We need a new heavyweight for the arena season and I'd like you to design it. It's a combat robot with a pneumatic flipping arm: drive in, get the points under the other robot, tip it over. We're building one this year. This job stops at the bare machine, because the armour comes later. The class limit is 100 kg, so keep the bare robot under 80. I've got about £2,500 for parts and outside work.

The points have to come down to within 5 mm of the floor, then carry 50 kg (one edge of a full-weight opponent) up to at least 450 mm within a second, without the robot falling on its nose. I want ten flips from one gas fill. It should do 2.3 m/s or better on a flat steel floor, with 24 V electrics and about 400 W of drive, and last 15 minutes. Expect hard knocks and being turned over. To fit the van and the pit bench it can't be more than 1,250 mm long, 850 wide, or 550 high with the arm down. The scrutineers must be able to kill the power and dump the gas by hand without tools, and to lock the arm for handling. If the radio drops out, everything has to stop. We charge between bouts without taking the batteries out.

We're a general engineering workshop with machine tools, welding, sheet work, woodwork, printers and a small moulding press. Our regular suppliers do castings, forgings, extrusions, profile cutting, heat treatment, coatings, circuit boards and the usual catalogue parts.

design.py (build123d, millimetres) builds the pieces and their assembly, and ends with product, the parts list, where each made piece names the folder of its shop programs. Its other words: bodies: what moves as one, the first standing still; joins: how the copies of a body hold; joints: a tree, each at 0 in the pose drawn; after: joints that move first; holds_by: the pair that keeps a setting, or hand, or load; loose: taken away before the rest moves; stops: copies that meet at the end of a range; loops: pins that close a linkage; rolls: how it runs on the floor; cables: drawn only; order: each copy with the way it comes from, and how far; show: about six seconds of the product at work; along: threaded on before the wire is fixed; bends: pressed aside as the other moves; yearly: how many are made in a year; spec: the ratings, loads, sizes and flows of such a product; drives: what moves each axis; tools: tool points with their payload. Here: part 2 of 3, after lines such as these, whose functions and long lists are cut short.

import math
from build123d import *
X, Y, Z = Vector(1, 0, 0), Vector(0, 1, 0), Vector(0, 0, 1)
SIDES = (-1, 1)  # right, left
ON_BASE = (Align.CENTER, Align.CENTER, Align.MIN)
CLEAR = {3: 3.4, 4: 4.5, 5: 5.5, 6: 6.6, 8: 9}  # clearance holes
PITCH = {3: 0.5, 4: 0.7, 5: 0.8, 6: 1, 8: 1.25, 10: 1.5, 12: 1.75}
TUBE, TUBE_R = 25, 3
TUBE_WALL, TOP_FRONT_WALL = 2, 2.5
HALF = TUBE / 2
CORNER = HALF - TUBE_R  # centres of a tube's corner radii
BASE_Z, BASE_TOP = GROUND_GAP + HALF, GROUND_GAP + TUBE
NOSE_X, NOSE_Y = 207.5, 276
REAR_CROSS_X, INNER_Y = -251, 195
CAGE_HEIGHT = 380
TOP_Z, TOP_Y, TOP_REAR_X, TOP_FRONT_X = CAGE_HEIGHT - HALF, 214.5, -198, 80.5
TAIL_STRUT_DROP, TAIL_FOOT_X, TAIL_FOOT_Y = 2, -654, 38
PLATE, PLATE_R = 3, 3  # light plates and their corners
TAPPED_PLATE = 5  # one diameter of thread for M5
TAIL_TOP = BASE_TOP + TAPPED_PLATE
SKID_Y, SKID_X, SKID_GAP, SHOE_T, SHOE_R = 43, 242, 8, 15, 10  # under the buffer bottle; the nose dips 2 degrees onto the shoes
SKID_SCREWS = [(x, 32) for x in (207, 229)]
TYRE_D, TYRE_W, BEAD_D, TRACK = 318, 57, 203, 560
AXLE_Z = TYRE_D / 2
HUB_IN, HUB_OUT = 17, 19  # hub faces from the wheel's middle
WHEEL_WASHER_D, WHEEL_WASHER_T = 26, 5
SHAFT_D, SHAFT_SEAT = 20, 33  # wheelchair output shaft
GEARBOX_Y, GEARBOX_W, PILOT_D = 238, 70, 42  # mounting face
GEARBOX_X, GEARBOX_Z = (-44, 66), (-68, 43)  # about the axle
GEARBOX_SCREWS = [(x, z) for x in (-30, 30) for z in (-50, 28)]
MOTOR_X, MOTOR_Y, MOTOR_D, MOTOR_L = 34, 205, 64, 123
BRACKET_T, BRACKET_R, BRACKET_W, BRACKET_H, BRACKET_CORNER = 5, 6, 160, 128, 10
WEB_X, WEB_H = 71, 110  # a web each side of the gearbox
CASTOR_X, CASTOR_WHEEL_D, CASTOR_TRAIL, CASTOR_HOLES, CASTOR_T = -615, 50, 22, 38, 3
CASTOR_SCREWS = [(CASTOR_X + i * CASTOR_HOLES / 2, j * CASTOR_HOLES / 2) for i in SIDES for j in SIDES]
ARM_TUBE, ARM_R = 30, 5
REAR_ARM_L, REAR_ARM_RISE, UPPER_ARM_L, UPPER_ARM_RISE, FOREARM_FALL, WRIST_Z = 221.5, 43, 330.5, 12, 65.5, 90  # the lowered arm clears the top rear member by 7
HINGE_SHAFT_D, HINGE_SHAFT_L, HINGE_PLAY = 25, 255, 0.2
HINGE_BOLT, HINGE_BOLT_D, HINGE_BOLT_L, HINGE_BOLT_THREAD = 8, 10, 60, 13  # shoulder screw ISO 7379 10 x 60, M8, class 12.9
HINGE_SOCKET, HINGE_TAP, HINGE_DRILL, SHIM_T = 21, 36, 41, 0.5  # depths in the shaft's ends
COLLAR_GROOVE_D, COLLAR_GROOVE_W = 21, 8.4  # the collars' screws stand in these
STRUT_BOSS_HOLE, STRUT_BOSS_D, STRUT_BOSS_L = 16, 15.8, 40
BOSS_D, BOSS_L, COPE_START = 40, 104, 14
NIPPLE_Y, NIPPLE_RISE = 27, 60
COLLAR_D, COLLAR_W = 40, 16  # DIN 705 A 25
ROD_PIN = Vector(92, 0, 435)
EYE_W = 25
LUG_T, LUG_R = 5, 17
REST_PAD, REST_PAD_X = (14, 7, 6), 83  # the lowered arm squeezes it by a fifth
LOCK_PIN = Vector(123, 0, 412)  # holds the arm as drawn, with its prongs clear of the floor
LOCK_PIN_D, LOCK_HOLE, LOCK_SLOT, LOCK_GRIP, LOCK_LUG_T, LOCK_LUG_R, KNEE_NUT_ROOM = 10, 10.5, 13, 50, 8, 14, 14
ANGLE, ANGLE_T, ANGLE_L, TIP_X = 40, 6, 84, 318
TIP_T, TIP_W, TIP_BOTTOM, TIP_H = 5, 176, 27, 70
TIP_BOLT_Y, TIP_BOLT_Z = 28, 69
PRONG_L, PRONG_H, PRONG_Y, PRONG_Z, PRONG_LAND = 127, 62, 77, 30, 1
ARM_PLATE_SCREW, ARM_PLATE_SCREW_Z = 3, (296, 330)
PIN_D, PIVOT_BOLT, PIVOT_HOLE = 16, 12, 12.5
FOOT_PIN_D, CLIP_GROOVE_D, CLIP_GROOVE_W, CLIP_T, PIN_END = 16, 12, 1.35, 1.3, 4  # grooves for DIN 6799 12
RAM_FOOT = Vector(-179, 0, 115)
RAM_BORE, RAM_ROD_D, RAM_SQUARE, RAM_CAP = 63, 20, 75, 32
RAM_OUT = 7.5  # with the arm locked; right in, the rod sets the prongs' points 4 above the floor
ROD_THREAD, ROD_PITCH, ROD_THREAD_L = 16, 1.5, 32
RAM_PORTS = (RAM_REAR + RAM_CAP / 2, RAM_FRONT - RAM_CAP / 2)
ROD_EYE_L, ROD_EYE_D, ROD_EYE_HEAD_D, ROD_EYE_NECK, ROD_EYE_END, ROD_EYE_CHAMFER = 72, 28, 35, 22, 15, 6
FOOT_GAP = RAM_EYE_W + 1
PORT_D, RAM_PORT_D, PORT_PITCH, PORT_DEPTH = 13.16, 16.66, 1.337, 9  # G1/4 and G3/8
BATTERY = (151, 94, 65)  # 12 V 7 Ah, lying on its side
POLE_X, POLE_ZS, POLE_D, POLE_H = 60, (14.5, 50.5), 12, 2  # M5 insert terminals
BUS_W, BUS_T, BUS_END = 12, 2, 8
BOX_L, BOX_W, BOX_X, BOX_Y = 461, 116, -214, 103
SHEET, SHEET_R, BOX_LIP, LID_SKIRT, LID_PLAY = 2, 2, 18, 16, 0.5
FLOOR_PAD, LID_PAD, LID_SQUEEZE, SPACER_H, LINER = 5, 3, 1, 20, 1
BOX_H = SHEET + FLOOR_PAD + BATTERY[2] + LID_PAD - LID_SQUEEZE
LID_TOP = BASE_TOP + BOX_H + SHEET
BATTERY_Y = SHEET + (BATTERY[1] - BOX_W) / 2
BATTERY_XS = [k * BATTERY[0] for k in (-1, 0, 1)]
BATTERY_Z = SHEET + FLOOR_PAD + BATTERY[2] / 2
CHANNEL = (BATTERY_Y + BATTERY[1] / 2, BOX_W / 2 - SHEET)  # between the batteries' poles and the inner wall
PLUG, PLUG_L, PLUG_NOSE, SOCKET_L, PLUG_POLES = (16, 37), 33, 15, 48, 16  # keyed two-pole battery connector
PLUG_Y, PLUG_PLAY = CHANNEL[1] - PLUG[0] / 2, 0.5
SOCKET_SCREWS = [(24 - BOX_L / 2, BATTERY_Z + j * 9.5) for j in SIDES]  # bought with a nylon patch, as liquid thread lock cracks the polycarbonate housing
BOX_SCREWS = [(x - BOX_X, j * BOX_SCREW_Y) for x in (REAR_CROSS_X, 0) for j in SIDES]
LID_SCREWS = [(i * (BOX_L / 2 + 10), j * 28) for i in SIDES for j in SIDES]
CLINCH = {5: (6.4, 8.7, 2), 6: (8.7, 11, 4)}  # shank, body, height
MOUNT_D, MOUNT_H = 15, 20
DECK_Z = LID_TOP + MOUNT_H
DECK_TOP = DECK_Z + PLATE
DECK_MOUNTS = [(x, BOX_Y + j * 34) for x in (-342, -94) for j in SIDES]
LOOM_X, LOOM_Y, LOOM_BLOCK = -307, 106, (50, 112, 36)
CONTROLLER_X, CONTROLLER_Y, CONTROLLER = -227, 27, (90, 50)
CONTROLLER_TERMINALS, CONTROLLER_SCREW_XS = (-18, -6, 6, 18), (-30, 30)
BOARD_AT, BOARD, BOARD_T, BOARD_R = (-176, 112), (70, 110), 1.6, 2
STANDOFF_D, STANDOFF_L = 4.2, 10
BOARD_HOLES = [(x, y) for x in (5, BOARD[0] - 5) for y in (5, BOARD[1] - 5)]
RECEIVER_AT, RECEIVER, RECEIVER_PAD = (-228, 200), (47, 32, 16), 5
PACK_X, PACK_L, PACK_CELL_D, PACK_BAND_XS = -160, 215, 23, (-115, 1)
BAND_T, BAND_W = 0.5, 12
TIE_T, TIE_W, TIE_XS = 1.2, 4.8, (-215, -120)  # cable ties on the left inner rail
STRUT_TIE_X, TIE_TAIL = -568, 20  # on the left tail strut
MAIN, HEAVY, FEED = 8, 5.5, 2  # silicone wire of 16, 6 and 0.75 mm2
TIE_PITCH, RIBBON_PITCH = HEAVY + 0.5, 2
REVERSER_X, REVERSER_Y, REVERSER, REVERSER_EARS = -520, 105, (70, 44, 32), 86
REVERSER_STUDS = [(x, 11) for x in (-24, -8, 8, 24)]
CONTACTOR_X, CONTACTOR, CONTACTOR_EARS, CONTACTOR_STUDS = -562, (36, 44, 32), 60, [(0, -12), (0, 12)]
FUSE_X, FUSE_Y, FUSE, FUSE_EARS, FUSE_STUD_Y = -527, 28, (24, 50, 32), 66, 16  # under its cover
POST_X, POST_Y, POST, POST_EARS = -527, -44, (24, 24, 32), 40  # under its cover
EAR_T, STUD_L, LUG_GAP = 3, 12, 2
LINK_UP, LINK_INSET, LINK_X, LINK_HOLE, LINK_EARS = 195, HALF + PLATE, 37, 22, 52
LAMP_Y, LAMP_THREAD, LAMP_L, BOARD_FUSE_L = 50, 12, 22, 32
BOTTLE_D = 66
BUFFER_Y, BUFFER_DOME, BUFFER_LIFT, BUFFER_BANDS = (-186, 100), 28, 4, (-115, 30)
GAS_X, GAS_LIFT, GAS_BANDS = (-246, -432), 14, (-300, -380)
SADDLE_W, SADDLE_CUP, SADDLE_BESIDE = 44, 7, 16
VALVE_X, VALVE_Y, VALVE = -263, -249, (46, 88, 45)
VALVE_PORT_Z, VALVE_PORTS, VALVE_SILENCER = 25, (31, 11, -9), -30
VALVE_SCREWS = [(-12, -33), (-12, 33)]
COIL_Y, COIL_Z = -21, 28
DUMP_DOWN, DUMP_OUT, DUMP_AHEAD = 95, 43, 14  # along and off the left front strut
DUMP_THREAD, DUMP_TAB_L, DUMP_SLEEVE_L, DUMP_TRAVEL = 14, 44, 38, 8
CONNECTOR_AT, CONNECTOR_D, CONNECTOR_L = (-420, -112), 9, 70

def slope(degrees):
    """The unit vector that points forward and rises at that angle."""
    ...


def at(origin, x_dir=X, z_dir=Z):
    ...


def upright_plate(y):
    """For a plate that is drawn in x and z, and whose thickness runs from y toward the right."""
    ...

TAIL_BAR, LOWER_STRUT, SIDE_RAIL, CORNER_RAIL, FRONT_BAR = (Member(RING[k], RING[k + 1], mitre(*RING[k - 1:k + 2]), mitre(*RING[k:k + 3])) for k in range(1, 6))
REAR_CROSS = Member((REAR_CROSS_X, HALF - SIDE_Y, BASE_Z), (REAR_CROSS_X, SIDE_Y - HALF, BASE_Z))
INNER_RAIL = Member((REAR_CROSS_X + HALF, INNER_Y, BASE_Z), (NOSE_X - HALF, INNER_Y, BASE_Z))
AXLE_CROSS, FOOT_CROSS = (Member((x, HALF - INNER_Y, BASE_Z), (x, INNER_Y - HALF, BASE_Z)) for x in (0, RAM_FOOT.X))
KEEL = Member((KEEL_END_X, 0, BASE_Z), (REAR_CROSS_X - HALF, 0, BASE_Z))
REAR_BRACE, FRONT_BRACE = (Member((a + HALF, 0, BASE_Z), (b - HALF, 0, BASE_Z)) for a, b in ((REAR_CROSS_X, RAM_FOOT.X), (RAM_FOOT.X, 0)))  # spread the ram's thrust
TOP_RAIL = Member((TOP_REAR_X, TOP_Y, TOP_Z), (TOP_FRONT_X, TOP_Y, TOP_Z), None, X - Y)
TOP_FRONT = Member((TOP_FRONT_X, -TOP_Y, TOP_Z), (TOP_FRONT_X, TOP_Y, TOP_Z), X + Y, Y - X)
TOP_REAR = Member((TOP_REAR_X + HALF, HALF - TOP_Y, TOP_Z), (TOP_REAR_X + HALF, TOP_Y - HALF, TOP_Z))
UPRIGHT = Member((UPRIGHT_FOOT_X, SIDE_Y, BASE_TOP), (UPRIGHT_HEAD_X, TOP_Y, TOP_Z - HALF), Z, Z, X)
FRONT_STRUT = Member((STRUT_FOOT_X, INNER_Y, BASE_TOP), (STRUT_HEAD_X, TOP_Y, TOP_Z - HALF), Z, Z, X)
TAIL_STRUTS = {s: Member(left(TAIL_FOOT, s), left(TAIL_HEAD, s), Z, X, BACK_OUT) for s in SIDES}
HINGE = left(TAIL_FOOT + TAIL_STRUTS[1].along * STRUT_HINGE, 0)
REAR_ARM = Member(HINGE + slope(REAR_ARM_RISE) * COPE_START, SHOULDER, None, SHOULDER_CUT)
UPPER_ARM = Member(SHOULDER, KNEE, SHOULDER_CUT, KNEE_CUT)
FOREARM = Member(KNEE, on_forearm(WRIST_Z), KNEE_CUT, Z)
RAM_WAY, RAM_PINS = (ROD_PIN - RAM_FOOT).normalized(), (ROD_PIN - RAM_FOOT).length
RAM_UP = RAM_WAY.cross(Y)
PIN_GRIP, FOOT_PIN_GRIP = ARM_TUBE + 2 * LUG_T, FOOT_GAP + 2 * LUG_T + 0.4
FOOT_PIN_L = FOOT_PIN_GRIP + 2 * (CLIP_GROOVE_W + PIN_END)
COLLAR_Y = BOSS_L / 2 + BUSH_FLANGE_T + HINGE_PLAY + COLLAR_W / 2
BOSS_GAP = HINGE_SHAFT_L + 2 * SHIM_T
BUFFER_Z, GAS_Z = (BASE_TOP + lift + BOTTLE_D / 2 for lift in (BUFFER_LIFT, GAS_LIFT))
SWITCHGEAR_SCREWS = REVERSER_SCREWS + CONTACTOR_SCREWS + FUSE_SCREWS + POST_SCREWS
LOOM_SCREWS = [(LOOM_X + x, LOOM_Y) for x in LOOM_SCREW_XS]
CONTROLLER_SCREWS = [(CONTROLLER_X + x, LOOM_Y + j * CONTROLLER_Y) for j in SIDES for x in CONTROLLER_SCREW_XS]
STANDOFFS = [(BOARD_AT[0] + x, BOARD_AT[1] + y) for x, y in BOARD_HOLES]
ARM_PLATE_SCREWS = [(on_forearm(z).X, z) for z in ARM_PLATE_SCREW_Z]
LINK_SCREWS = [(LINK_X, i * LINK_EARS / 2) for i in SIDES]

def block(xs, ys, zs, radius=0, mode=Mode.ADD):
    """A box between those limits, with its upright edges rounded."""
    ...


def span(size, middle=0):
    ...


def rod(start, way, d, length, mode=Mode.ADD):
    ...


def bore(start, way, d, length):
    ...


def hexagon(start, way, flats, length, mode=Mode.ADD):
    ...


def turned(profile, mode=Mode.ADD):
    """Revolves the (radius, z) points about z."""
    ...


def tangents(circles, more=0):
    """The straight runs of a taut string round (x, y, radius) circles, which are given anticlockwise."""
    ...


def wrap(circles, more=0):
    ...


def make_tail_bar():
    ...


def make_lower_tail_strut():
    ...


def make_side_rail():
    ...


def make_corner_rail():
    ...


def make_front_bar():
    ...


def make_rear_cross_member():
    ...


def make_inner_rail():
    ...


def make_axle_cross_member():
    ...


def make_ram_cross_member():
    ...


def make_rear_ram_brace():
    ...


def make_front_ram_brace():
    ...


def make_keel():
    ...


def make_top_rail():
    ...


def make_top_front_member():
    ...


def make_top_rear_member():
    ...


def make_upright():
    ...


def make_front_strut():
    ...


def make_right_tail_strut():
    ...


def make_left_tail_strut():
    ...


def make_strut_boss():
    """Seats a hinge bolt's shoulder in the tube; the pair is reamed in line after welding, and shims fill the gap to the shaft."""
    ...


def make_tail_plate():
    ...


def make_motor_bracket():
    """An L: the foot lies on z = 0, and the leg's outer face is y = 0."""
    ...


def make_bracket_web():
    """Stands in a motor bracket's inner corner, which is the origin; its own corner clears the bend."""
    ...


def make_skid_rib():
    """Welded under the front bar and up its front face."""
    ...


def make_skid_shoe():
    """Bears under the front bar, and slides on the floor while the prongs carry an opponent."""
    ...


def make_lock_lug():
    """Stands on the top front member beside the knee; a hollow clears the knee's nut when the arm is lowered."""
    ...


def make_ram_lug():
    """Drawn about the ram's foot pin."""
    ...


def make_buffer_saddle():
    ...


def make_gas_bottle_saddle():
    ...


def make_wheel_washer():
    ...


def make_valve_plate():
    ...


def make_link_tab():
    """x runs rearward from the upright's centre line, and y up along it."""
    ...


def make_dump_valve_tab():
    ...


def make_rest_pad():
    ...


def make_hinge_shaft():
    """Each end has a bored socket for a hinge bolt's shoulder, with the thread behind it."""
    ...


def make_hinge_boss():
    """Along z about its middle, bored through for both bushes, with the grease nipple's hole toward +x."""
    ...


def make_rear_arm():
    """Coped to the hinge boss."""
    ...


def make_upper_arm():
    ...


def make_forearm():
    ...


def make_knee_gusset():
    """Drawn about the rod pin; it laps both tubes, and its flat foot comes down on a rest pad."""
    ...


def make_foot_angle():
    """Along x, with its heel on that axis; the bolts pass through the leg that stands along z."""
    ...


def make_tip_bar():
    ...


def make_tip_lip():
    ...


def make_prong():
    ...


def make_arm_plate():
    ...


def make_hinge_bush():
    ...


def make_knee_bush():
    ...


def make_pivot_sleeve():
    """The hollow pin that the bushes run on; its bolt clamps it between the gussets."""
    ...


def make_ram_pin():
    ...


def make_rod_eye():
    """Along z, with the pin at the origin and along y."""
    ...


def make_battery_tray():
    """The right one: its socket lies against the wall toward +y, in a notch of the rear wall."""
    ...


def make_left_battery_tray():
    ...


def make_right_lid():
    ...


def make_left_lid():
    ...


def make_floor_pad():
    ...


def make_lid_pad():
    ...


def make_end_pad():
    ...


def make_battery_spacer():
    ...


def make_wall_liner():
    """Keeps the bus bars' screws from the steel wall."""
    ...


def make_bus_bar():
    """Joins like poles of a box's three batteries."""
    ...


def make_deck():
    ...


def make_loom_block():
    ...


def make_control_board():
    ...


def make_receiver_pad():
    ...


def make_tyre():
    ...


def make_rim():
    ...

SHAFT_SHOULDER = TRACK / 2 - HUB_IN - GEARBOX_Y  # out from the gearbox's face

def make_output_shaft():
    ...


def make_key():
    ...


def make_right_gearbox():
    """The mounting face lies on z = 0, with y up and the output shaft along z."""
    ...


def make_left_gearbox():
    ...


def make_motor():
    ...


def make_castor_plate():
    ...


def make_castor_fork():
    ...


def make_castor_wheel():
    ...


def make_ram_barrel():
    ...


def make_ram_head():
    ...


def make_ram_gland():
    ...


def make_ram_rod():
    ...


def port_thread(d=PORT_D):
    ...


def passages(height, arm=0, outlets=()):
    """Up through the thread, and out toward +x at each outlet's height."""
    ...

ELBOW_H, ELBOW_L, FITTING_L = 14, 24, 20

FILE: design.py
def make_ram_elbow():
    """Gas goes in freely, and comes out past a needle, which a locknut keeps set."""
    with BuildPart() as elbow:
        port_thread(RAM_PORT_D)
        hexagon((0, 0, 0), Z, 19, 5)
        rod((0, 0, 5), Z, 20, ELBOW_H + 4)
        rod((0, 0, ELBOW_H), X, 15, ELBOW_L)
        hexagon((0, 0, ELBOW_H + 9), Z, 10, 3)
        rod((0, 0, ELBOW_H + 12), Z, 6, 4)
        passages(ELBOW_H + 4, ELBOW_L, [ELBOW_H])
    return elbow.part


def make_valve_elbow():
    with BuildPart() as elbow:
        port_thread()
        hexagon((0, 0, 0), Z, 16, 5)
        rod((0, 0, 5), Z, 13, ELBOW_H - 5)
        rod((-7, 0, ELBOW_H), X, 15, ELBOW_L + 7)
        passages(ELBOW_H + 4, ELBOW_L, [ELBOW_H])
    return elbow.part


def make_straight_fitting():
    with BuildPart() as fitting:
        port_thread()
        hexagon((0, 0, 0), Z, 16, 7)
        rod((0, 0, 7), Z, 14, FITTING_L - 7)
        passages(FITTING_L)
    return fitting.part


def make_silencer():
    with BuildPart() as silencer:
        port_thread()
        rod((0, 0, 0), Z, 20, 24)
        fillet(silencer.edges().group_by(Axis.Z)[-1], 5)
    return silencer.part


def bottle(length, dome, wall, neck_thread):
    """Along z, from its domed end to the face of its neck."""
    with BuildPart() as flask:
        for inset, mode in ((0, Mode.ADD), (wall, Mode.SUBTRACT)):
            r, shoulder = BOTTLE_D / 2 - inset, length - 8 - 2 * inset
            with BuildSketch(Plane.XZ) as section:
                with BuildLine():
                    EllipticalCenterArc((0, dome), r, dome - inset, start_angle=270, arc_size=90)
                    Line((r, dome), (r, length - 32 - inset))
                    TangentArc((r, length - 32 - inset), (13, shoulder), tangent=(0, 1))
                    Polyline((13, shoulder), (0, shoulder), (0, inset))
                make_face()
            revolve(section.sketch, Axis.Z, mode=mode)
        rod((0, 0, length), -Z, 26, 8)
        bore((0, 0, length), -Z, neck_thread, 20)
    return flask.part


BUFFER_L, GAS_L, GAS_NECK = BUFFER_Y[1] - BUFFER_Y[0], GAS_X[0] - GAS_X[1], 15.9


def make_buffer_bottle():
    r = BOTTLE_D / 2
    with BuildPart() as flask:
        add(bottle(BUFFER_L, BUFFER_DOME, 1.8, PORT_D))
        turned([(r - 1, BUFFER_DOME), (r + 0.7, BUFFER_DOME + 1.5), (r + 0.7, BUFFER_DOME + 3), (r - 1, BUFFER_DOME + 4.5)])  # the dome's seam
    return flask.part


def make_gas_bottle():  # 5/8-18 UNF neck
    return bottle(GAS_L, 22, 5, GAS_NECK)


MANIFOLD_PORTS, MANIFOLD_ARM = (18, 35, 52), 20


def make_manifold():
    """Three push-in sockets toward +x."""
    with BuildPart() as manifold:
        port_thread()
        hexagon((0, 0, 0), Z, 16, 6)
        rod((0, 0, 6), Z, 15, MANIFOLD_PORTS[2] + 3)
        for z in MANIFOLD_PORTS:
            rod((0, 0, z), X, 14, MANIFOLD_ARM)
        passages(MANIFOLD_PORTS[2] + 4, MANIFOLD_ARM, MANIFOLD_PORTS)
    return manifold.part


REGULATOR_OUT = (-33, 29, 30)


def make_regulator():
    """On/off valve, fill nipple, regulator, relief valve and gauge in one; x is up. Nipple and knob stand above the battery lids."""
    with BuildPart() as regulator:
        rod((0, 0, 0), -Z, GAS_NECK, 12)
        hexagon((0, 0, 0), Z, 24, 30)
        rod((0, 0, 8), X, 12, 26)
        rod((26, 0, 8), X, 8, 16)  # fill nipple
        rod((0, 0, 34), X, 10, 38)
        rod((38, 0, 34), X, 22, 10)  # on/off knob
        rod((0, 0, 30), Z, 34, 38)
        outlet = Vector(REGULATOR_OUT[:2])
        rod((0, 0, 52), outlet, 11, outlet.length)
        rod(REGULATOR_OUT, Z, 14, 29)  # outlet elbow
        rod((0, 0, 52), X, 12, 30)  # relief valve
        rod((0, 0, 52), -Y, 9, 22)
        rod((0, -22, 52), -Y, 25, 10)  # gauge
    return regulator.part


def make_solenoid_valve():
    width, length, height = VALVE
    with BuildPart() as valve:
        block(span(width), span(length), (0, height), 3)
        block((-width / 2 - 26, 0), span(30, COIL_Y), span(30, COIL_Z), 2)  # pilot head
        rod((-width / 2 - 26, COIL_Y, COIL_Z), -X, 9, 40)  # armature tube
        rod((-width / 2 - 64, COIL_Y, COIL_Z), -X, 14, 7)  # coil nut
        block((-5, 13), span(length - 12), (height, height + 1))  # rating plate
        for y in (*VALVE_PORTS, VALVE_SILENCER):
            bore((width / 2, y, VALVE_PORT_Z), -X, PORT_D, PORT_DEPTH)
        for x, y in VALVE_SCREWS:
            bore((x, y, 0), Z, CLEAR[5], height)
    return valve.part


COIL_XS = (-VALVE[0] / 2 - 64, -VALVE[0] / 2 - 26)
PLUG_GLAND = (COIL_XS[1] + 4, COIL_Y + 52, COIL_Z + 24)


def make_valve_coil():
    """Both coils in one block, with their three-pole DIN 43650 plug."""
    with BuildPart() as coil:
        block(COIL_XS, span(34, COIL_Y), span(32, COIL_Z), 3)
        block((COIL_XS[0] + 3, COIL_XS[1] - 5), (COIL_Y + 17, COIL_Y + 66), span(28, COIL_Z), 3)
        block((COIL_XS[1] - 8, COIL_XS[1] + 13), span(20, PLUG_GLAND[1]), span(20, COIL_Z), 3)
        hexagon((*PLUG_GLAND[:2], COIL_Z + 10), Z, 14, PLUG_GLAND[2] - COIL_Z - 10)
        bore((COIL_XS[0], COIL_Y, COIL_Z), X, 9, COIL_XS[1] - COIL_XS[0])
    return coil.part


DUMP_L = 78


def make_dump_valve():
    """Its shoulder lies on z = 0, with the bulkhead thread and the vent above and the hose socket below."""
    with BuildPart() as valve:
        rod((0, 0, 0), Z, DUMP_THREAD, 13)
        rod((0, 0, 13), Z, 12, 26)
        hexagon((0, 0, 0), -Z, 19, 5)
        rod((0, 0, -5), -Z, 16, DUMP_SLEEVE_L + DUMP_TRAVEL)
        hexagon((0, 0, -5 - DUMP_SLEEVE_L - DUMP_TRAVEL), -Z, 19, 10)
        rod((0, 0, 0), -Z, 14, DUMP_L)
    return valve.part


def make_dump_sleeve():
    """Shut; pushed toward the hose, it vents the buffer."""
    with BuildPart() as sleeve:
        rod((0, 0, -5), -Z, 27, DUMP_SLEEVE_L)
        fillet(sleeve.edges().filter_by(GeomType.CIRCLE), 4)
        bore((0, 0, -5), -Z, 16.1, DUMP_SLEEVE_L)
    return sleeve.part


def band(circles, run):
    """A worm-drive band clip, drawn tight round the circles, with its screw on that straight run."""
    a, b = tangents(circles)[run]
    with BuildPart() as clip:
        extrude(wrap(circles, BAND_T), BAND_W / 2, both=True)
        with Locations(at((a + b) / 2, b - a)):
            Box(11, 6, BAND_W - 4, align=(Align.CENTER, Align.MAX, Align.CENTER))
            with Locations((7, -3.5, 0)):
                Cylinder(2.5, 3, rotation=(0, 90, 0))
        extrude(wrap(circles), BAND_W, both=True, mode=Mode.SUBTRACT)
    return clip.part


def bottle_band(lift, run):
    return band([(-CORNER, -CORNER, TUBE_R), (CORNER, -CORNER, TUBE_R), (0, HALF + lift + BOTTLE_D / 2, BOTTLE_D / 2)], run)


def make_buffer_band():
    """Its screw lies behind the front bar, well above the floor."""
    return bottle_band(BUFFER_LIFT, 2)


def make_gas_bottle_band():
    return bottle_band(GAS_LIFT, 0)


PACK_CELLS = [(HALF + PACK_CELL_D / 2, HALF - PACK_CELL_D * k, PACK_CELL_D / 2) for k in (1.5, 0.5)]  # about the top rail


def make_pack_band():
    return band([(-CORNER, CORNER, TUBE_R), (-CORNER, -CORNER, TUBE_R), *PACK_CELLS], 1)


def tie_loop(tail):
    """Round a tube and the two wires that lie on it."""
    corners = [(-CORNER, CORNER), (-CORNER, -CORNER), (CORNER, -CORNER), (CORNER, CORNER)]
    circles = [(x, y, TUBE_R) for x, y in corners] + [(s * TIE_PITCH / 2, HALF + HEAVY / 2, HEAVY / 2) for s in (1, -1)]
    with BuildPart() as tie:
        extrude(wrap(circles, TIE_T), TIE_W / 2, both=True)
        block((HALF, HALF + 5), span(6), span(TIE_W))
        if tail:
            block((HALF, HALF + tail), span(TIE_T), span(TIE_W))
        extrude(wrap(circles), TIE_W, both=True, mode=Mode.SUBTRACT)
    return tie.part


def make_cable_tie():
    return tie_loop(0)


def make_strut_tie():
    return tie_loop(TIE_TAIL)


# ---- Bought: hinge. Collars and nipple point their threads along x and z.
def make_collar():
    with BuildPart() as collar:
        Cylinder(COLLAR_D / 2, COLLAR_W)
        chamfer(collar.edges().filter_by(GeomType.CIRCLE), 1)
        Hole(HINGE_SHAFT_D / 2)
        bore((0, 0, 0), X, 8, COLLAR_D)
    return collar.part


def make_grease_nipple():
    with BuildPart() as nipple:
        rod((0, 0, 0), -Z, 6, 5.5)
        hexagon((0, 0, 0), Z, 7, 3)
        turned([(0, 3), (2.9, 3), (2.3, 6), (3.25, 8), (2, 10.5), (0, 10.5)])
    return nipple.part


def make_hinge_bolt():
    with BuildPart() as screw:
        turned([(0, 7), (7.3, 7), (8, 6.3), (8, 0), (HINGE_BOLT_D / 2 - 0.015, 0), (HINGE_BOLT_D / 2 - 0.015, -HINGE_BOLT_L), (HINGE_BOLT / 2, -HINGE_BOLT_L),
                (HINGE_BOLT / 2, 0.6 - HINGE_BOLT_L - HINGE_BOLT_THREAD), (HINGE_BOLT / 2 - 0.6, -HINGE_BOLT_L - HINGE_BOLT_THREAD), (0, -HINGE_BOLT_L - HINGE_BOLT_THREAD)])
        hexagon((0, 0, 7), -Z, 5, 4, Mode.SUBTRACT)
    return screw.part


def make_lock_pin():
    """Its handle bears on z = 0; the balls near its tip are left out"""
    r, length = LOCK_PIN_D / 2, LOCK_GRIP + 8
    with BuildPart() as pin:
        turned([(0, -length), (r - 1, -length), (r, 1 - length), (r, 0), (7, 0), (7, 12), (11, 15), (11, 20), (4, 20), (4, 24), (0, 24)])
    return pin.part


# ---- Bought: electrics
POLE_Y, POLE_DEPTH = BATTERY[1] / 2 + POLE_H, 9
POLES = [(POLE_X, POLE_Y, z - BATTERY[2] / 2) for z in POLE_ZS]  # minus, plus


def make_battery():
    """About its middle, with its poles toward +y."""
    with BuildPart() as battery:
        Box(*BATTERY)
        fillet(battery.edges().filter_by(Axis.Y), 2)
        for pole in POLES:
            rod(pole, -Y, POLE_D, POLE_H)
            bore(pole, -Y, 5, POLE_DEPTH)
    return battery.part


NOSE = (PLUG[0] - 4, PLUG[1] - 4)
SOCKET_INSERTS = [(x + BOX_L / 2, PLUG[0] / 2, z - BATTERY_Z) for x, z in SOCKET_SCREWS]


def make_battery_socket():
    """Its mouth is x = 0, and its side toward +y has two M4 inserts."""
    with BuildPart() as socket:
        block((0, SOCKET_L), span(PLUG[0]), span(PLUG[1]))
        block((0, PLUG_NOSE), span(NOSE[0]), span(NOSE[1]), mode=Mode.SUBTRACT)
        for insert in SOCKET_INSERTS:
            bore(insert, -Y, 4, 8)
    return socket.part


def make_battery_plug():
    with BuildPart() as plug:
        block((-PLUG_L, 0), span(PLUG[0]), span(PLUG[1]), 2)
        block((0, PLUG_NOSE), span(NOSE[0]), span(NOSE[1]))
    return plug.part


def make_receiver_pack():
    with BuildPart() as pack:
        extrude(wrap(PACK_CELLS), PACK_L, dir=Z)
    return pack.part


def switchgear(size, ears, studs):
    """A moulded body on two ears, which lie along the vector ears, with M6 studs on top; without any, its studs lie under a cover."""
    with BuildPart() as unit:
        block(span(size[0]), span(size[1]), (0, size[2]), 4)
        with BuildSketch():
            SlotCenterToCenter(ears.length, 14, rotation=90 if ears.Y else 0)
        extrude(amount=EAR_T)
        for side in SIDES:
            bore(ears * (side / 2), Z, CLEAR[5], EAR_T)
        for x, y in studs:
            rod((x, y, size[2]), Z, 11, LUG_GAP)
            rod((x, y, size[2]), Z, 6, STUD_L)
    return unit.part


def make_reversing_contactor():
    return switchgear(REVERSER, X * REVERSER_EARS, REVERSER_STUDS)


def make_main_contactor():
    return switchgear(CONTACTOR, Y * CONTACTOR_EARS, CONTACTOR_STUDS)


def make_fuse_holder():
    return switchgear(FUSE, Y * FUSE_EARS, [])


def make_negative_post():
    return switchgear(POST, Y * POST_EARS, [])


LINK_BODY, LINK_COVER, LINK_EAR_T, LINK_STUD_Y, BAYONET_Z = 36, 14, 5, 9, -12


def make_link_socket():
    """Its flange bears on z = 0 from below; a cover closes over its two studs."""
    with BuildPart() as socket:
        with BuildSketch():
            SlotCenterToCenter(LINK_EARS, 14, rotation=90)
        extrude(amount=-LINK_EAR_T)
        rod((0, 0, 0), -Z, 36, LINK_BODY)
        block(span(24), span(34), (-LINK_BODY - LINK_COVER, -LINK_BODY), 6)
        rod((0, 0, 0), Z, LINK_HOLE, 8)
        bore((0, 0, 8), -Z, 12.2, 25)
        block(span(4.4), span(17), (BAYONET_Z, 8), mode=Mode.SUBTRACT)  # way in for the key's pin
        bore((0, 0, BAYONET_Z - 2.1), Z, 17.6, 4.2)
        for side in SIDES:
            bore((0, side * LINK_EARS / 2, 0), -Z, CLEAR[5], LINK_EAR_T)
    return socket.part


def make_link_key():
    with BuildPart() as key:
        rod((0, 0, 8), -Z, 12, 25)
        rod((-8, 0, BAYONET_Z), X, 4, 16)  # a quarter turn locks it in
        rod((0, 0, 8), Z, 26, 6)
        block(span(7), span(30), (14, 26), 3)
    return key.part


def make_lamp():
    """Its bezel bears on z = 0."""
    with BuildPart() as lamp:
        rod((0, 0, 0), Z, 16, 5)
        fillet(lamp.edges().group_by(Axis.Z)[-1], 3)
        rod((0, 0, 0), -Z, LAMP_THREAD, LAMP_L)
    return lamp.part


def make_board_fuse_holder():
    """Its collar bears on z = 0, under the cap."""
    with BuildPart() as holder:
        rod((0, 0, 0), Z, 16, 3)
        rod((0, 0, 3), Z, 12, 7)
        rod((0, 0, 0), -Z, LAMP_THREAD, BOARD_FUSE_L)
    return holder.part


SINK_BASE, SINK_L, SINK_H, TERMINAL_X = 6, 28, 28, -CONTROLLER[0] / 2


def make_controller_sink():
    length, width = CONTROLLER
    with BuildPart() as sink:
        Box(length, width, SINK_BASE, align=ON_BASE)
        with Locations(*[(length / 2 - 1 - k * (SINK_L - 2) / 5, 0, 0) for k in range(6)]):
            Box(2, width, SINK_H, align=ON_BASE)
        for x in CONTROLLER_SCREW_XS:
            bore((x, 0, 0), Z, 5, SINK_BASE)
    return sink.part


def make_speed_controller():
    length, width = CONTROLLER
    with BuildPart() as board:
        block((TERMINAL_X, length / 2 - SINK_L), span(width), (SINK_BASE, SINK_BASE + 2))
        block((TERMINAL_X, TERMINAL_X + 14), span(width), (SINK_BASE, 19))
        for y in CONTROLLER_TERMINALS:
            bore((TERMINAL_X + 7, y, 19), -Z, 7, 2)
        for y in (-16, 16):
            rod((-18, y, SINK_BASE), Z, 13, 20)  # capacitors
        with Locations(*[(length / 2 - SINK_L - 2.5, y, SINK_BASE) for y in CONTROLLER_TERMINALS]):
            Box(5, 10, 18, align=ON_BASE)  # MOSFETs
        block((-4, 2), span(9), (SINK_BASE, 16))  # signal socket
    return board.part


def make_receiver():
    with BuildPart() as receiver:
        Box(*RECEIVER, align=ON_BASE)
        fillet(receiver.edges().filter_by(Axis.Z), 2)
    return receiver.part


def make_inline_connector():
    with BuildPart() as connector:
        turned([(0, 0), (3, 0), (CONNECTOR_D / 2, 8), (CONNECTOR_D / 2, CONNECTOR_L / 2 - 1), (3.5, CONNECTOR_L / 2), (CONNECTOR_D / 2, CONNECTOR_L / 2 + 1),
                (CONNECTOR_D / 2, CONNECTOR_L - 8), (3, CONNECTOR_L), (0, CONNECTOR_L)])
    return connector.part


def make_rubber_mount():
    with BuildPart() as mount:
        rod((0, 0, 0), Z, MOUNT_D, MOUNT_H)
        bore((0, 0, 0), Z, 5, 8)
        bore((0, 0, MOUNT_H), -Z, 5, 8)
    return mount.part


# ---- Bought: fasteners
def make_screw(d, length, head_d, head_h, head):
    with BuildPart() as screw:
        turned([(0, 0), (d / 2, 0), (d / 2, 0.6 - length), (d / 2 - 0.6, -length), (0, -length)])
        if head == "hexagon":
            hexagon((0, 0, 0), Z, head_d, head_h)
        else:
            top = head_d * (0.45 if head == "cap" else 0.25)
            turned([(0, 0), (head_d / 2, 0), (head_d / 2, head_h * (0.9 if head == "cap" else 0.3)), (top, head_h), (0, head_h)])
            hexagon((0, 0, head_h), -Z, d * (0.8 if head == "cap" else 0.6), head_h / 2, Mode.SUBTRACT)
    return screw.part


def make_nut(d, flats, height, collar=0):
    with BuildPart() as nut:
        hexagon((0, 0, 0), Z, flats, height)
        if collar:
            rod((0, 0, height), Z, flats * 0.9, collar)
        bore((0, 0, 0), Z, d, height + collar)
    return nut.part


def make_set_screw(d, length):
    with BuildPart() as screw:
        turned([(0, 0), (d / 2, 0), (d / 2, 0.6 - length), (d / 2 - 0.6, -length), (0, -length)])
        hexagon((0, 0, 0), -Z, d / 2, d / 2, Mode.SUBTRACT)
    return screw.part


def make_ring(inner, outer, height):
    with BuildPart() as ring:
        rod((0, 0, 0), Z, outer, height)
        if inner:
            bore((0, 0, 0), Z, inner, height)
    return ring.part


def make_e_clip():
    """Open toward -y."""
    with BuildPart() as clip:
        rod((0, 0, 0), Z, 23, CLIP_T)
        bore((0, 0, 0), Z, CLIP_GROOVE_D, CLIP_T)
        block(span(10.4), (-12, 0), (0, CLIP_T), mode=Mode.SUBTRACT)
    return clip.part


def make_clinch_nut(d):
    shank, body, height = CLINCH[d]
    with BuildPart() as nut:
        turned([(d / 2, -0.9), (shank / 2, -0.9), (shank / 2, 0), (body / 2, 0), (body / 2, height), (d / 2, height)])
    return nut.part


# ---- Places of the units
RAM = at(RAM_FOOT, RAM_WAY, RAM_UP)
ROD_EYE = at(ROD_PIN, -RAM_UP, RAM_WAY)
WHEELS = [at((0, s * TRACK / 2, AXLE_Z), X * -s, Y * s) for s in SIDES]
GEARBOXES = [at((0, s * GEARBOX_Y, AXLE_Z), X * -s, Y * s) for s in SIDES]
MOTORS = [at((MOTOR_X, s * MOTOR_Y, AXLE_Z + GEARBOX_Z[1])) for s in SIDES]
BOXES = [at((BOX_X, s * BOX_Y, BASE_TOP)) for s in SIDES]
PACKS = [place * at((0, 0, BATTERY_Z), X, Z * -s) for place, s in zip(BOXES, SIDES)]  # the left one is turned over, so that both have their poles toward the ram
CELLS = [place * Pos(x, BATTERY_Y, 0) for place in PACKS for x in BATTERY_XS]
PLUGS = [place * Pos(-BOX_L / 2, PLUG_Y, 0) for place in PACKS]
BRACKETS = [at((0, s * (GEARBOX_Y + BRACKET_T), BASE_TOP), X * -s) for s in SIDES]
CONTROLLERS = [at((CONTROLLER_X, LOOM_Y + s * CONTROLLER_Y, DECK_TOP)) for s in SIDES]
CONTROL_BOARD = at((*BOARD_AT, DECK_Z + STANDOFF_L))
REVERSERS = [at((REVERSER_X, s * REVERSER_Y, TAIL_TOP), X * s) for s in SIDES]
MAIN_CONTACTOR, FUSE_HOLDER, NEGATIVE_POST = at((CONTACTOR_X, 0, TAIL_TOP)), at((FUSE_X, FUSE_Y, TAIL_TOP)), at((POST_X, POST_Y, TAIL_TOP))
TERMINALS = [place * Pos(x, y, size[2] + LUG_GAP) for place, size, studs in (
    (REVERSERS[0], REVERSER, REVERSER_STUDS), (REVERSERS[1], REVERSER, REVERSER_STUDS),
    (MAIN_CONTACTOR, CONTACTOR, CONTACTOR_STUDS)) for x, y in studs]
TAB = at(UPRIGHT.a + UPRIGHT.along * LINK_UP + UPRIGHT.across * LINK_INSET, -UPRIGHT.up, -UPRIGHT.across)
LINK, LAMP, BOARD_FUSE = TAB * Pos(LINK_X, 0, 0), TAB * Pos(LINK_X, LAMP_Y, PLATE), TAB * Pos(LINK_X, -LAMP_Y, PLATE)
STRUT_TIE = TAIL_STRUTS[1].place * at(((STRUT_TIE_X - TAIL_FOOT_X) / TAIL_STRUTS[1].along.X, 0, 0), Z, X)
VALVE_BODY = at((VALVE_X, VALVE_Y, BASE_TOP + TAPPED_PLATE))
VALVE_OUTLETS = [VALVE_BODY * at((VALVE[0] / 2, y, VALVE_PORT_Z), Y + Z, X) for y in (*VALVE_PORTS, VALVE_SILENCER)]
RAM_ELBOWS = [RAM * at((x, 0, -RAM_SQUARE / 2), way, -Z) for x, way in zip(RAM_PORTS, (X, -Y))]
MANIFOLD = at((NOSE_X, BUFFER_Y[1], BUFFER_Z), slope(130), Y)
REGULATOR = at((GAS_X[1], 0, GAS_Z), Z, -X)
DUMP_TAB = at(FRONT_STRUT.b - FRONT_STRUT.along * DUMP_DOWN, FRONT_STRUT.up, FRONT_STRUT.along)
DUMP_VALVE = DUMP_TAB * Pos(DUMP_AHEAD, -DUMP_OUT, 0)
CONNECTOR_WAY = Vector(1, -4, 0).normalized()
CONNECTOR = at((*CONNECTOR_AT, LID_TOP + CONNECTOR_D / 2), Z, CONNECTOR_WAY)
HINGE_SIDES = [at(HINGE, slope(NIPPLE_RISE), Y * s) for s in SIDES]  # z points outward
COLLARS = [at(HINGE + Y * s * COLLAR_Y, -X, Y) for s in SIDES]
PIVOT = at(ROD_PIN, X, -Y)
PIVOT_WASHERS = [PIVOT * at((0, 0, s * PIN_GRIP / 2), X, Z * s) for s in (1, -1)]
PIVOT_HEAD, PIVOT_NUT = (place * Pos(0, 0, 2.5) for place in PIVOT_WASHERS)
LOCK_Y = LOCK_GRIP - PIN_GRIP / 2  # the lock lug's far face
FOOT_PIN = at(RAM_FOOT + Y * (FOOT_PIN_L / 2), Z, -Y)

if __name__ == "__main__":
    lower_tail_strut, side_rail, corner_rail, inner_rail, top_rail = make_lower_tail_strut(), make_side_rail(), make_corner_rail(), make_inner_rail(), make_top_rail()
    upright, front_strut, motor_bracket, strut_boss, ram_lug = make_upright(), make_front_strut(), make_motor_bracket(), make_strut_boss(), make_ram_lug()
    buffer_saddle, gas_bottle_saddle, knee_gusset, prong = make_buffer_saddle(), make_gas_bottle_saddle(), make_knee_gusset(), make_prong()
    hinge_bush, knee_bush, collar, set_screw, cable_tie = make_hinge_bush(), make_knee_bush(), make_collar(), make_set_screw(8, 10), make_cable_tie()
    hinge_bolt, link_screw, plate_screw = make_hinge_bolt(), make_screw(5, 16, 9.5, 2.75, "button"), make_screw(ARM_PLATE_SCREW, 6, 5.7, 1.65, "button")
    tyre, rim, output_shaft, key, motor = make_tyre(), make_rim(), make_output_shaft(), make_key(), make_motor()
    floor_pad, lid_pad, battery_spacer, wall_liner, battery, bus_bar = make_floor_pad(), make_lid_pad(), make_battery_spacer(), make_wall_liner(), make_battery(), make_bus_bar()
    battery_socket, battery_plug, socket_screw, panel_nut = make_battery_socket(), make_battery_plug(), make_screw(4, 8, 7.6, 2.2, "button"), make_nut(LAMP_THREAD, 18, 6)
    bracket_web, skid_rib, skid_shoe, skid_screw, rest_pad = make_bracket_web(), make_skid_rib(), make_skid_shoe(), make_screw(5, 20, 9.5, 2.75, "button"), make_rest_pad()
    hinge_shim = make_ring(HINGE_BOLT_D + 0.1, 16, SHIM_T)
    controller_sink, speed_controller, reversing_contactor, rubber_mount = make_controller_sink(), make_speed_controller(), make_reversing_contactor(), make_rubber_mount()
    ram_elbow, straight_fitting, buffer_band, gas_bottle_band, pack_band = make_ram_elbow(), make_straight_fitting(), make_buffer_band(), make_gas_bottle_band(), make_pack_band()
    m8_bolt, tip_bolt, box_screw, valve_screw = make_screw(8, 16, 13, 5.3, "hexagon"), make_screw(8, 25, 14, 4.4, "button"), make_screw(6, 8, 10, 6, "cap"), make_screw(5, 50, 8.5, 5, "cap")
    m5_screw, board_screw, loom_screw = make_screw(5, 8, 9.5, 2.75, "button"), make_screw(3, 6, 5.6, 2.4, "pan"), make_screw(4.2, 19, 8, 3.5, "pan")
    pivot_nut, tip_nut, terminal_nut, link_nut = make_nut(12, 18, 10.8, 3.6), make_nut(8, 13, 6.8, 2.4), make_nut(6, 10, 5.2, 1.8), make_nut(5, 8, 4.7, 1.5)
    pivot_washer, m8_washer, wheel_washer = make_ring(13, 24, 2.5), make_ring(8.4, 16, 1.6), make_wheel_washer()
    pivot_bolt, wheel_bolt, pin_clip, end_pad = make_screw(PIVOT_BOLT, 65, 18, 7.5, "hexagon"), make_screw(8, 20, 13, 5.3, "hexagon"), make_e_clip(), make_end_pad()
    floor_nut, lid_nut, lid_stud, standoff = make_clinch_nut(6), make_clinch_nut(5), make_ring(0, 5, 8), make_ring(3, STANDOFF_D, STANDOFF_L)

    assembly = Compound(children=[
        TAIL_BAR.place * make_tail_bar(),  # Tail bar-1

        *[place * lower_tail_strut for place in LOWER_STRUT.both()],  # Lower tail strut
        *[place * side_rail for place in SIDE_RAIL.both()],  # Side rail
        *[place * corner_rail for place in CORNER_RAIL.both()],  # Corner rail
        FRONT_BAR.place * make_front_bar(),  # Front bar-1
        REAR_CROSS.place * make_rear_cross_member(),  # Rear cross member-1
        *[place * inner_rail for place in INNER_RAIL.both()],  # Inner rail
        AXLE_CROSS.place * make_axle_cross_member(),  # Axle cross member-1
        FOOT_CROSS.place * make_ram_cross_member(),  # Ram cross member-1
        REAR_BRACE.place * make_rear_ram_brace(),  # Rear ram brace-1
        FRONT_BRACE.place * make_front_ram_brace(),  # Front ram brace-1
        KEEL.place * make_keel(),  # Keel-1
        *[place * top_rail for place in TOP_RAIL.both()],  # Top rail
        TOP_FRONT.place * make_top_front_member(),  # Top front member-1
        TOP_REAR.place * make_top_rear_member(),  # Top rear member-1
        *[place * upright for place in UPRIGHT.both_ends()],  # Upright
        *[place * front_strut for place in FRONT_STRUT.both_ends()],  # Front strut
        TAIL_STRUTS[-1].place * make_right_tail_strut(),  # Right tail strut-1
        TAIL_STRUTS[1].place * make_left_tail_strut(),  # Left tail strut-1
        *[place * Pos(0, 0, BOSS_GAP / 2) * strut_boss for place in HINGE_SIDES],  # Strut boss
        Location((0, 0, BASE_TOP)) * make_tail_plate(),  # Tail plate-1
        *[place * motor_bracket for place in BRACKETS],  # Motor bracket
        *[place * at((x, BRACKET_T, BRACKET_T), Y, X) * bracket_web for place in BRACKETS for x in (-WEB_X - BRACKET_T, WEB_X)],  # Bracket web
        *[upright_plate(s * (SKID_Y - TAPPED_PLATE / 2) + TAPPED_PLATE / 2) * skid_rib for s in SIDES],  # Skid rib
        *[upright_plate(s * (SKID_Y + SHOE_T / 2) + SHOE_T / 2) * skid_shoe for s in SIDES],  # Skid shoe
        *[at((x, s * (SKID_Y + SHOE_T), z), X, Y * s) * skid_screw for s in SIDES for x, z in SKID_SCREWS],  # Skid screw with thread lock
        *[Pos(RAM_FOOT) * upright_plate(s * (FOOT_GAP + LUG_T) / 2 + LUG_T / 2) * ram_lug for s in SIDES],  # Ram lug
        *[at((NOSE_X, y + SADDLE_BESIDE, BASE_TOP), X, -Y) * buffer_saddle for y in BUFFER_BANDS],  # Buffer saddle
        *[at((x - SADDLE_BESIDE, 0, BASE_TOP), Y, X) * gas_bottle_saddle for x in GAS_BANDS],  # Gas bottle saddle
        Location((VALVE_X, VALVE_Y, BASE_TOP)) * make_valve_plate(),  # Valve plate-1
        TAB * make_link_tab(),  # Link tab-1
        DUMP_TAB * make_dump_valve_tab(),  # Dump valve tab-1
        *[Location((REST_PAD_X, s * (ARM_TUBE + LUG_T) / 2, CAGE_HEIGHT)) * rest_pad for s in SIDES],  # Rest pad
        upright_plate(LOCK_Y) * make_lock_lug(),  # Lock lug-1
        at(LOCK_PIN + Y * LOCK_Y, X, Y) * make_lock_pin(),  # Lock pin-1

        GEARBOXES[0] * make_right_gearbox(),  # Right gearbox-1
        GEARBOXES[1] * make_left_gearbox(),  # Left gearbox-1
        *[place * motor for place in MOTORS],  # Drive motor
        *[place * output_shaft for place in GEARBOXES],  # Output shaft
        *[place * Pos(x, z, BRACKET_T) * m8_washer for place in GEARBOXES for x, z in GEARBOX_SCREWS],  # Gearbox washer
        *[place * Pos(x, z, BRACKET_T + 1.6) * m8_bolt for place in GEARBOXES for x, z in GEARBOX_SCREWS],  # Gearbox bolt with thread lock
        *[place * key for place in GEARBOXES],  # Wheel key
        *[place * rim for place in WHEELS],  # Rim
        *[place * tyre for place in WHEELS],  # Tyre
        *[place * Pos(0, 0, HUB_OUT) * wheel_washer for place in WHEELS],  # Wheel washer
        *[place * Pos(0, 0, HUB_OUT + WHEEL_WASHER_T) * wheel_bolt for place in WHEELS],  # Wheel bolt with thread lock
        Location((CASTOR_X, 0, BASE_TOP)) * make_castor_plate(),  # Castor plate-1
        Location((CASTOR_X, 0, BASE_TOP)) * make_castor_fork(),  # Castor fork-1
        at((CASTOR_X - CASTOR_TRAIL, 0, CASTOR_WHEEL_D / 2), X, Y) * make_castor_wheel(),  # Castor wheel-1
        *[at((x, y, BASE_TOP - CASTOR_T), X, -Z) * m5_screw for x, y in CASTOR_SCREWS],  # Castor screw with thread lock

        HINGE_SIDES[0] * make_hinge_boss(),  # Hinge boss-1
        REAR_ARM.place * make_rear_arm(),  # Rear arm-1
        UPPER_ARM.place * make_upper_arm(),  # Upper arm-1
        FOREARM.place * make_forearm(),  # Forearm-1
        *[Pos(ROD_PIN) * upright_plate(s * (ARM_TUBE + LUG_T) / 2 + LUG_T / 2) * knee_gusset for s in SIDES],  # Knee gusset
        at((TIP_X, 0, WRIST_Z), -Y, -Z) * make_foot_angle(),  # Foot angle-1
        at((TIP_X, 0, TIP_BOTTOM), Y, X) * make_tip_bar(),  # Tip bar-1
        Location((TIP_X + TIP_T, 0, PRONG_Z)) * make_tip_lip(),  # Tip lip-1
        *[Pos(TIP_X + TIP_T, 0, PRONG_Z) * upright_plate(s * PRONG_Y + TIP_T / 2) * prong for s in SIDES],  # Prong
        *[at((TIP_X + TIP_T, s * TIP_BOLT_Y, TIP_BOLT_Z), Y, X) * tip_bolt for s in SIDES],  # Tip bolt
        *[at((TIP_X - ANGLE_T, s * TIP_BOLT_Y, TIP_BOLT_Z), Y, -X) * tip_nut for s in SIDES],  # Tip nut
        upright_plate(ARM_TUBE / 2 + PLATE) * make_arm_plate(),  # Arm plate-1
        *[at((x, ARM_TUBE / 2 + PLATE, z), X, Y) * plate_screw for x, z in ARM_PLATE_SCREWS],  # Arm plate screw with thread lock
        *[place * at((0, 0, BOSS_L / 2), X, -Z) * hinge_bush for place in HINGE_SIDES],  # Hinge bush
        HINGE_SIDES[0] * at((BOSS_D / 2, 0, NIPPLE_Y), Y, X) * make_grease_nipple(),  # Grease nipple-1
        HINGE_SIDES[0] * Pos(0, 0, -HINGE_SHAFT_L / 2) * make_hinge_shaft(),  # Hinge shaft-1
        *[place * collar for place in COLLARS],  # Collar
        *[place * at((COLLAR_GROOVE_D / 2 + 10, 0, 0), Y, X) * set_screw for place in COLLARS],  # Collar screw with thread lock
        *[place * Pos(0, 0, HINGE_SHAFT_L / 2) * hinge_shim for place in HINGE_SIDES],  # Hinge shim
        *[place * Pos(0, 0, BOSS_GAP / 2 + STRUT_BOSS_L) * hinge_bolt for place in HINGE_SIDES],  # Hinge bolt with thread lock
        *[at(ROD_PIN + Y * (s * EYE_W / 2), X, Y * -s) * knee_bush for s in SIDES],  # Knee bush
        PIVOT * Pos(0, 0, -ARM_TUBE / 2) * make_pivot_sleeve(),  # Pivot sleeve-1
        *[place * pivot_washer for place in PIVOT_WASHERS],  # Knee washer
        PIVOT_HEAD * pivot_bolt,  # Knee bolt-1
        PIVOT_NUT * pivot_nut,  # Knee nut-1

        RAM * make_ram_barrel(),  # Ram barrel-1
        RAM * make_ram_head(),  # Ram head-1
        RAM * make_ram_gland(),  # Ram gland-1
        RAM * Pos(RAM_OUT, 0, 0) * make_ram_rod(),  # Ram rod-1
        ROD_EYE * Pos(0, 0, -ROD_EYE_L - 8) * make_nut(ROD_THREAD, 24, 8),  # Rod locknut-1
        ROD_EYE * make_rod_eye(),  # Rod eye-1
        *[place * ram_elbow for place in RAM_ELBOWS],  # Ram elbow
        FOOT_PIN * make_ram_pin(),  # Ram pin-1
        *[FOOT_PIN * Pos(0, 0, (FOOT_PIN_L + s * (FOOT_PIN_GRIP + CLIP_GROOVE_W) - CLIP_T) / 2) * pin_clip for s in SIDES],  # Ram pin clip

        BOXES[0] * make_battery_tray(),  # Battery tray-1
        BOXES[1] * make_left_battery_tray(),  # Left battery tray-1
        *[place * Pos(x, y, SHEET) * floor_nut for place in BOXES for x, y in BOX_SCREWS],  # Floor nut
        *[place * at((x, y, BOX_H - SHEET), X, -Z) * lid_nut for place in BOXES for x, y in LID_SCREWS],  # Lid nut
        *[place * Pos(0, 0, SHEET) * floor_pad for place in BOXES],  # Floor pad
        *[place * at((s * (BOX_L / 2 - SHEET), BATTERY_Y, 0), Y, X * -s) * end_pad for place in PACKS for s in SIDES],  # End pad
        *[place * upright_plate(CHANNEL[1]) * wall_liner for place in PACKS],  # Wall liner
        *[place * battery_socket for place in PLUGS],  # Battery socket
        *[place * at(Vector(insert) + Y * SHEET, X, Y) * socket_screw for place in PLUGS for insert in SOCKET_INSERTS],  # Socket screw with nylon patch
        *[place * battery_plug for place in PLUGS],  # Battery plug
        *[place * battery for place in CELLS],  # Battery
        *[place * at(Vector(pole) + Y * BATTERY_Y, X, Y) * bus_bar for place in PACKS for pole in POLES],  # Bus bar
        *[place * at(Vector(pole) + Y * BUS_T, X, Y) * m5_screw for place in CELLS for pole in POLES],  # Bus bar screw
        *[place * Pos(0, 0, -SPACER_H / 2) * battery_spacer for place in PACKS],  # Battery spacer
        *[place * Pos(0, -s * BATTERY_Y, BOX_H - LID_PAD) * lid_pad for place, s in zip(BOXES, SIDES)],  # Lid pad
        BOXES[0] * Pos(0, 0, BOX_H) * make_right_lid(),  # Right lid-1
        BOXES[1] * Pos(0, 0, BOX_H) * make_left_lid(),  # Left lid-1
        *[place * Pos(x, y, BOX_H + SHEET) * m5_screw for place in BOXES for x, y in LID_SCREWS],  # Lid screw with thread lock
        *[place * at((x, y, -TUBE_WALL), X, -Z) * box_screw for place in BOXES for x, y in BOX_SCREWS],  # Box screw with thread lock

        *[Location((x, y, LID_TOP - SHEET)) * lid_stud for x, y in DECK_MOUNTS],  # Lid stud
        *[Location((x, y, LID_TOP)) * rubber_mount for x, y in DECK_MOUNTS],  # Rubber mount
        Location((0, 0, DECK_Z)) * make_deck(),  # Deck-1
        *[Location((x, y, DECK_TOP)) * m5_screw for x, y in DECK_MOUNTS],  # Deck screw with thread lock
        Location((LOOM_X, LOOM_Y, DECK_TOP)) * make_loom_block(),  # Loom block-1
        *[at((x, y, DECK_Z), X, -Z) * loom_screw for x, y in LOOM_SCREWS],  # Loom screw
        *[place * controller_sink for place in CONTROLLERS],  # Controller heat sink
        *[place * speed_controller for place in CONTROLLERS],  # Speed controller
        *[at((x, y, DECK_Z), X, -Z) * m5_screw for x, y in CONTROLLER_SCREWS],  # Controller screw with thread lock
        *[Location((x, y, DECK_Z)) * standoff for x, y in STANDOFFS],  # Standoff
        CONTROL_BOARD * make_control_board(),  # Control board-1
        *[CONTROL_BOARD * Pos(x, y, BOARD_T) * board_screw for x, y in BOARD_HOLES],  # Board screw
        Location((*RECEIVER_AT, DECK_TOP)) * make_receiver_pad(),  # Receiver pad-1
        Location((*RECEIVER_AT, DECK_TOP + RECEIVER_PAD)) * make_receiver(),  # Receiver-1
        at((PACK_X, -TOP_Y, TOP_Z), Y, X) * make_receiver_pack(),  # Receiver pack-1
        *[at((x, -TOP_Y, TOP_Z), Y, X) * pack_band for x in PACK_BAND_XS],  # Pack band

        *[place * reversing_contactor for place in REVERSERS],  # Reversing contactor
        MAIN_CONTACTOR * make_main_contactor(),  # Main contactor-1
        FUSE_HOLDER * make_fuse_holder(),  # Fuse holder-1
        NEGATIVE_POST * make_negative_post(),  # Negative post-1
        *[Location((x, y, TAIL_TOP + EAR_T)) * m5_screw for x, y in SWITCHGEAR_SCREWS],  # Switchgear screw with thread lock
        *[place * terminal_nut for place in TERMINALS],  # Terminal nut
        LINK * make_link_socket(),  # Link socket-1
        LINK * make_link_key(),  # Link key-1
        *[TAB * Pos(x, y, PLATE) * link_screw for x, y in LINK_SCREWS],  # Link screw
        *[TAB * at((x, y, -LINK_EAR_T), X, -Z) * link_nut for x, y in LINK_SCREWS],  # Link nut
        LAMP * make_lamp(),  # Power lamp-1
        LAMP * at((0, 0, -PLATE), Y, -Z) * panel_nut,  # Lamp nut-1
        BOARD_FUSE * make_board_fuse_holder(),  # Board fuse holder-1
        BOARD_FUSE * at((0, 0, -PLATE), Y, -Z) * panel_nut,  # Fuse holder nut-1
        *[at((x, INNER_Y, BASE_Z), Y, X) * cable_tie for x in TIE_XS],  # Cable tie
        STRUT_TIE * make_strut_tie(),  # Strut tie-1
        CONNECTOR * make_inline_connector(),  # Inline connector-1

        at((GAS_X[0], 0, GAS_Z), Z, -X) * make_gas_bottle(),  # Gas bottle-1
        REGULATOR * make_regulator(),  # Regulator-1
        *[at((x, 0, BASE_Z), Y, X) * gas_bottle_band for x in GAS_BANDS],  # Gas bottle band
        at((NOSE_X, BUFFER_Y[0], BUFFER_Z), X, Y) * make_buffer_bottle(),  # Buffer bottle-1
        MANIFOLD * make_manifold(),  # Manifold-1
        *[at((NOSE_X, y, BASE_Z), X, -Y) * buffer_band for y in BUFFER_BANDS],  # Buffer band
        DUMP_VALVE * make_dump_valve(),  # Dump valve-1
        DUMP_VALVE * make_dump_sleeve(),  # Dump valve sleeve-1
        DUMP_VALVE * Pos(0, 0, PLATE) * make_nut(DUMP_THREAD, 21, 7),  # Dump valve nut-1
        VALVE_BODY * make_solenoid_valve(),  # Solenoid valve-1
        VALVE_BODY * make_valve_coil(),  # Valve coil-1
        *[VALVE_BODY * Pos(x, y, VALVE[2]) * valve_screw for x, y in VALVE_SCREWS],  # Valve screw with thread lock
        VALVE_OUTLETS[0] * make_valve_elbow(),  # Valve elbow-1
        *[place * straight_fitting for place in VALVE_OUTLETS[1:3]],  # Valve fitting
        VALVE_OUTLETS[3] * make_silencer(),  # Silencer-1
    ])

# ---- What the product is made of
BLACK, STEEL = "black paint", "mild steel S235"


def made(name, material=STEEL, finish=BLACK, **more):
    return {name: {"folder": name.lower().replace(" ", "_"), "material": material, "finish": finish, **more}}


def bought(name, what, finish=None, material=None, grams=None, **more):
    given = {"bought": what, "finish": finish, "material": material, "grams": grams, **more}
    return {name: {word: value for word, value in given.items() if value}}


def thread(male, d, start, end, pitch=None):
    return {"male": male, "d": d, "pitch": pitch or PITCH[d], "from": list(start), "to": list(end)}


def port(start, way, male=False, d=PORT_D):
    return thread(male, d, start, Vector(start) + way * (PORT_DEPTH - 2 * male), PORT_PITCH)


def stud_threads(size, studs):
    return [thread(True, 6, (x, y, size[2] + LUG_GAP), (x, y, size[2] + STUD_L)) for x, y in studs]


def copies(name, *numbers):
    """Name-1 to Name-n for one number; for several, those copies."""
    return [f"{name}-{k}" for k in (range(1, numbers[0] + 1) if len(numbers) == 1 else numbers)]


GEARMOTOR = "wheelchair gear motor 24 V 200 W, brushed with suppression capacitors, worm and spur 19:1"
CYLINDER = "pneumatic cylinder ISO 15552 with tie rods, 63 mm bore x 140 stroke, 10 bar, double acting, adjustable cushions, rear eye"
WHEEL, CASTOR = "wheelchair drive wheel 12 1/2 x 2 1/4, keyed 20 mm hub", "heavy-duty swivel castor 50 mm, polyurethane tread, 150 kg"
SOLENOID = "5/3 solenoid valve G1/4, spring centred with both outlets exhausted, common exhaust, twin pilot, two coils 24 V 4 W"
SLIDE_VALVE, KEY_SWITCH = "hand slide valve 3/2, 8 mm push-in, bulkhead", "battery isolator switch 24 V 150 A with removable key and terminal cover"
CHOPPER = "PWM motor speed controller 24 V 60 A with heat sink, current limit set to 45 A"
BATTERY_CONNECTOR = "keyed two-pole battery plug and socket 120 A, for 16 mm2"
MALE_PORT = [port((0, 0, 0), -Z, True)]
GEARBOX_THREADS = [thread(False, 8, (x, y, 0), (x, y, -15)) for x, y in GEARBOX_SCREWS]
SHAFT_END = SHAFT_SHOULDER + SHAFT_SEAT

pieces = {}
